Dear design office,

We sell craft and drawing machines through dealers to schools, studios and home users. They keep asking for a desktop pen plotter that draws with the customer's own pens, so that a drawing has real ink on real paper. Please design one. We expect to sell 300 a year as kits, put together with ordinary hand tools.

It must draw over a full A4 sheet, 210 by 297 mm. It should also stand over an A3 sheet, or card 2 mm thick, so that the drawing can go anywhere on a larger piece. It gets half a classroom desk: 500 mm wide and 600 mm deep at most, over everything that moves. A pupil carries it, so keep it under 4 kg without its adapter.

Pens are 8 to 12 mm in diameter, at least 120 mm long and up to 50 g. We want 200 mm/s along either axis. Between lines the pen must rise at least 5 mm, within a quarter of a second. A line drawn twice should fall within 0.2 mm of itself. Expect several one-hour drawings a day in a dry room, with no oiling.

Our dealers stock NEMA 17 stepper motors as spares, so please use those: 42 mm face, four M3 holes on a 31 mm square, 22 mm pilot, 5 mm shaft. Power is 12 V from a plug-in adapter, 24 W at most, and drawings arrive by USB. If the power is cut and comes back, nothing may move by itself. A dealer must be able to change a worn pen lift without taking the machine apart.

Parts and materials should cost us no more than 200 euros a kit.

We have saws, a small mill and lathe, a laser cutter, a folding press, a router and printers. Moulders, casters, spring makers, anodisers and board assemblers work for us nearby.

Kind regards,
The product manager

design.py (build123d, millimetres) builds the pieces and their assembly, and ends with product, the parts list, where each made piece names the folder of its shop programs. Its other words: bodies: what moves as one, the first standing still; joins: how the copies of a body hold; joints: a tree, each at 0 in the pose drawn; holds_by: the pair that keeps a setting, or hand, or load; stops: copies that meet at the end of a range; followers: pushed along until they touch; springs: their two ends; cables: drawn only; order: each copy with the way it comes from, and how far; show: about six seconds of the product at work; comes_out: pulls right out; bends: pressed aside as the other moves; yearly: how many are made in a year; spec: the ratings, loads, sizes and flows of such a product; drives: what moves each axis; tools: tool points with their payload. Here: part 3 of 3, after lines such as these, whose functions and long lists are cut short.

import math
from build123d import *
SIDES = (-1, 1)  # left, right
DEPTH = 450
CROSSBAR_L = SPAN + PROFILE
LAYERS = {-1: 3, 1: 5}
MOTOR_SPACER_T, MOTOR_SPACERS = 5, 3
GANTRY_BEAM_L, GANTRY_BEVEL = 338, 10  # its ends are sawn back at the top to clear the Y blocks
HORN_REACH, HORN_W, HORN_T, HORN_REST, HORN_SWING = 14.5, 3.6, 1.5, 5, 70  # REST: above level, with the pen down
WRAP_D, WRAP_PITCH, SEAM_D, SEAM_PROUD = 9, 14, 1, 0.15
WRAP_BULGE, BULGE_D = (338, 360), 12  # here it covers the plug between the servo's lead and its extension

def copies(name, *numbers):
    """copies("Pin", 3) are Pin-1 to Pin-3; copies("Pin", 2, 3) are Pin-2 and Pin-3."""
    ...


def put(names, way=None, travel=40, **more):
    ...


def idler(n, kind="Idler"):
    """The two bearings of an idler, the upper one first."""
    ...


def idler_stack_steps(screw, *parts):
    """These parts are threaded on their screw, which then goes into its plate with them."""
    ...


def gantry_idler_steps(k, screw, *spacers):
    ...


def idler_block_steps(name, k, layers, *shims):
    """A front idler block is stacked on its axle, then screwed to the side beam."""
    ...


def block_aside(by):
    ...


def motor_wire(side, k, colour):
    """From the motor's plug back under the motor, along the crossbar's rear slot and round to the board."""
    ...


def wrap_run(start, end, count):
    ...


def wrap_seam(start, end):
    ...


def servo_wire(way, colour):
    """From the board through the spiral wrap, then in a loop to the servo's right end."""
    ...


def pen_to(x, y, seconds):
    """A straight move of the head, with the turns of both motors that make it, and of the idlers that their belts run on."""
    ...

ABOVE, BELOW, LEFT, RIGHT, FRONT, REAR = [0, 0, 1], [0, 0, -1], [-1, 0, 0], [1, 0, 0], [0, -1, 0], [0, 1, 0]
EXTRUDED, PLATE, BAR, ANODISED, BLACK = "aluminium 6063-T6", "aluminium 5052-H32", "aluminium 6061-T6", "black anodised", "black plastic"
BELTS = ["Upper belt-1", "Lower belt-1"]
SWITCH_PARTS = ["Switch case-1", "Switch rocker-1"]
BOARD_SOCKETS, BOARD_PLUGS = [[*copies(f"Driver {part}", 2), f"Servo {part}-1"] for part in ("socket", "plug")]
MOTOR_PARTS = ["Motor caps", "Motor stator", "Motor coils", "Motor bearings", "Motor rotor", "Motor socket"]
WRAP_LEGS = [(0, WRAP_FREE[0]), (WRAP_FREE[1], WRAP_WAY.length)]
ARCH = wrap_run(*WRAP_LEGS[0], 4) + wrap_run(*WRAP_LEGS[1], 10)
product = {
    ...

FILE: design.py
    # 12 V, 3 A: from a plug-in adapter with a 3 A cord switch, 0.8 m from its plug and so at the user's hand, to the board's jack; then through a 2.5 A fuse and the supply switch to all that follows.
    #   Left and right motor: an A4988 module each, set to 1 A a phase; four AWG 26 wires (2 A), clipped into the rear crossbar's slot.
    # 5 V, 1 A: from a switching regulator on the 12 V rail. Servo: pulses from the Nano's D11; its three-wire lead plugs into an extension inside the spiral wrap.
    # 5 V logic, 50 mA: from the Nano's own regulator or its USB socket, which also brings the drawing; a diode keeps USB off the 12 V rail.
    # Stop: either switch cuts both drivers and the servo. A divider on the 12 V rail then pulls GRBL's abort input (A0) low, which ends the job and locks
    #   the controller, so nothing moves when the supply comes back. The origin is set by hand; there are no brakes, encoders, limit switches or fans.
    "cables": [{"d": WRAP_D, "finish": BLACK, "through": ARCH}, {"d": BULGE_D, "finish": BLACK, "through": wrap_run(*WRAP_BULGE, 1)}, *[wrap_seam(*leg) for leg in WRAP_LEGS],
               *[servo_wire(k - 1, colour) for k, colour in enumerate(("brown", "red", "orange"))],
               *[motor_wire(side, k, colour) for side in SIDES for k, colour in enumerate(("black", "green", "red", "blue"))]],
    "order": [
        # Frame
        put(copies("Crossbar", 2)),
        put([*copies("Foot nut", 4), *copies("Frame nut", 4), *copies("Frame nut", 7, 8)], RIGHT, CROSSBAR_L),
        put(copies("Foot", 4), BELOW), put(copies("Foot screw", 4), BELOW),
        put(copies("Riser", 2), ABOVE),
        put([*copies("Frame nut", 5, 6), *copies("Bracket nut", 3, 6)], RIGHT, CROSSBAR_L),
        put(copies("Side beam", 2), ABOVE),
        put([*copies("Bracket nut", 2), *copies("Rail nut", 10), *copies("Stop nut", 2), *copies("Block nut", 2)], FRONT, DEPTH),
        put(copies("Strap", 4), FRONT), put([*copies("Frame screw", 6), *copies("Core screw", 2)], FRONT),
        put([*copies("Y rail", 2), *copies("Rail block", 2), *copies("Rail block caps", 2)], ABOVE),
        put([*copies("Rail screw", 5), *copies("Stop pin", 2)], ABOVE),  # the left rail is the datum, set to its beam's outer face with a gauge; the right one stays free
        # Motors and rear idlers
        *[put(copies("Motor spacer", 2 * k + 1, 2 * k + 2), ABOVE) for k in range(MOTOR_SPACERS)],
        put(copies("Motor plate", 2), ABOVE), put(copies("Screw shim", 6), ABOVE), put(copies("Bracket screw", 6), ABOVE),
        *[put([f"{name}-{k}" for name in MOTOR_PARTS], BELOW) for k in (1, 2)],
        put(copies("Motor screw", 8), ABOVE),
        put(copies("Pulley", 2), ABOVE), *[put(name, way, 10) for name, way in zip(copies("Pulley screw", 4), (RIGHT, FRONT, LEFT, FRONT))],
        *[step for k in (1, 2) for step in idler_stack_steps(f"Long idler screw-{k}", *idler(k + 3), f"Idler spacer-{k}", *idler(k), f"Long idler spacer-{k}")],
        *idler_stack_steps("Long idler screw-3", *idler(6), "Idler post-1"), *idler_stack_steps("Short idler screw-1", *idler(3), "Long idler spacer-3"),
        put(copies("Idler nut", 4), BELOW),
        # Front idlers
        *idler_block_steps("Low", 1, copies("Idler block layer", LAYERS[-1]), "Screw shim-7"),
        *idler_block_steps("High", 2, copies("Idler block layer", LAYERS[-1] + 1, LAYERS[-1] + LAYERS[1])),
        # Gantry; its four beam screws are only snug until it stands on its blocks
        {"group": "gantry", "steps": [
            put("Gantry beam-1"), put([*copies("Gantry nut", 4), *copies("Rail nut", 11, 14)], RIGHT, GANTRY_BEAM_L),
            put(["X rail-1", "Rail block-3", "Rail block caps-3"], ABOVE), put(copies("Rail screw", 11, 14), ABOVE),
            put(copies("Gantry spacer", 2), ABOVE), put(copies("Gantry spacer", 3, 4), ABOVE), put(copies("Gantry underplate", 2), ABOVE), put(copies("Gantry plate", 2), ABOVE),
            put(copies("Beam washer", 4), ABOVE), put([*copies("Gantry screw", 4), *copies("Stack screw", 4)], ABOVE), put(copies("Stack washer", 4), BELOW), put(copies("Stack nut", 4), BELOW)]},
        put("@gantry", path=[[0, -60, 0], [0, 0, 60]]), put(copies("Block screw", 8), ABOVE),
        # The beam screws are tightened with a square between the X rail and the left rail. The gantry then sets the right rail parallel: it is run past each screw as that is tightened.
        put(copies("Rail screw", 6, 10), ABOVE),
        *[step for k in (1, 2) for step in gantry_idler_steps(k, f"Low idler screw-{k}", f"Idler spacer-{k + 2}")],
        *[step for k in (1, 2) for step in gantry_idler_steps(k + 2, f"High idler screw-{k}", f"Idler standoff-{2 * k}", f"Idler standoff-{2 * k - 1}")],
        # Controller and leads, before the head, whose horn is set with them
        put("Controller plate-1", REAR), put(copies("Frame screw", 7, 8), REAR), put(copies("Board standoff", 4), REAR),
        {"group": "board", "steps": [put("Controller board-1"), put(BOARD_SOCKETS, REAR), put(SWITCH_PARTS, REAR)]},
        put("@board", REAR), put(copies("Board screw", 4), REAR), put(BOARD_PLUGS, REAR),
        put("Motor plug-1", RIGHT, 15), put("Motor plug-2", LEFT, 15), put(copies("Slot clip", 2), REAR, 10),
        # Head
        put("Head plate-1", ABOVE), put(copies("Head screw", 4), ABOVE), put(copies("Post nut", 2), ABOVE), put(copies("Belt post", 2), ABOVE),
        put("Servo mount-1", ABOVE), put(copies("Mount screw", 2), BELOW, 20),
        put(["Servo-1", "Servo output-1"], REAR), put(copies("Servo screw", 2), REAR, 10),
        put("Servo horn-1", FRONT),  # on the tooth nearest to level, while the controller holds the pen-down pulse; the adapter is then unplugged
        # With the two head bolts out, back plate, slide and seat come off in one, and the horn and the servo lie open
        {"group": "lift", "steps": [
            put("Back plate-1"), put("Spring pin-1", FRONT), put(["Lift rail-1", "Lift block-1", "Lift block caps-1"], FRONT),
            put("Lift rail screw-1", FRONT), put("Lift rail screw-2", FRONT, aside=block_aside(-5)), put("Lift rail screw-3", FRONT, aside=block_aside(10)), put("Lift stop-1", FRONT)]},
        put("@lift", FRONT), put("Cable plate-1", ABOVE), put(copies("Head bolt", 2), FRONT), put("Pen spring-1", FRONT),
        {"group": "slide", "steps": [put("Slide plate-1"), put(["Spring pin-2", *copies("Accessory screw", 2)], REAR), put("Lift shoe-1", REAR), put("Shoe screw-1", REAR)]},
        put("@slide", FRONT), put(copies("Slide screw", 4), FRONT), put("Pen seat-1", FRONT), put(copies("Seat screw", 2), FRONT), put("Thumbscrew-1", FRONT),
        # Belts, the lower one first; both are tensioned to the same note, so that they leave the gantry square
        put([*BELTS[::-1], "Belt loops-1"], in_place="threaded"), put(copies("Belt tie", 4), in_place="tied"),
        # Spiral wrap
        put(["Panel tie-1", "Head tie-1"], in_place="tied"),
    ],
    "show": [{"move": {"servo": HORN_SWING}, "seconds": 0.25}, pen_to(-110, -175, 1.1), {"move": {"servo": 0}, "seconds": 0.25},
             pen_to(-110, 115, 1.5), pen_to(90, 115, 1), pen_to(-110, -85, 1.5), {"move": {"servo": HORN_SWING}, "seconds": 0.25}, pen_to(0, 0, 0.7)],
    "spec": {"grams": 3300, "volts": 12, "watts": 24, "mates": [["Motor plate-1", "NEMA 17"]]},
}
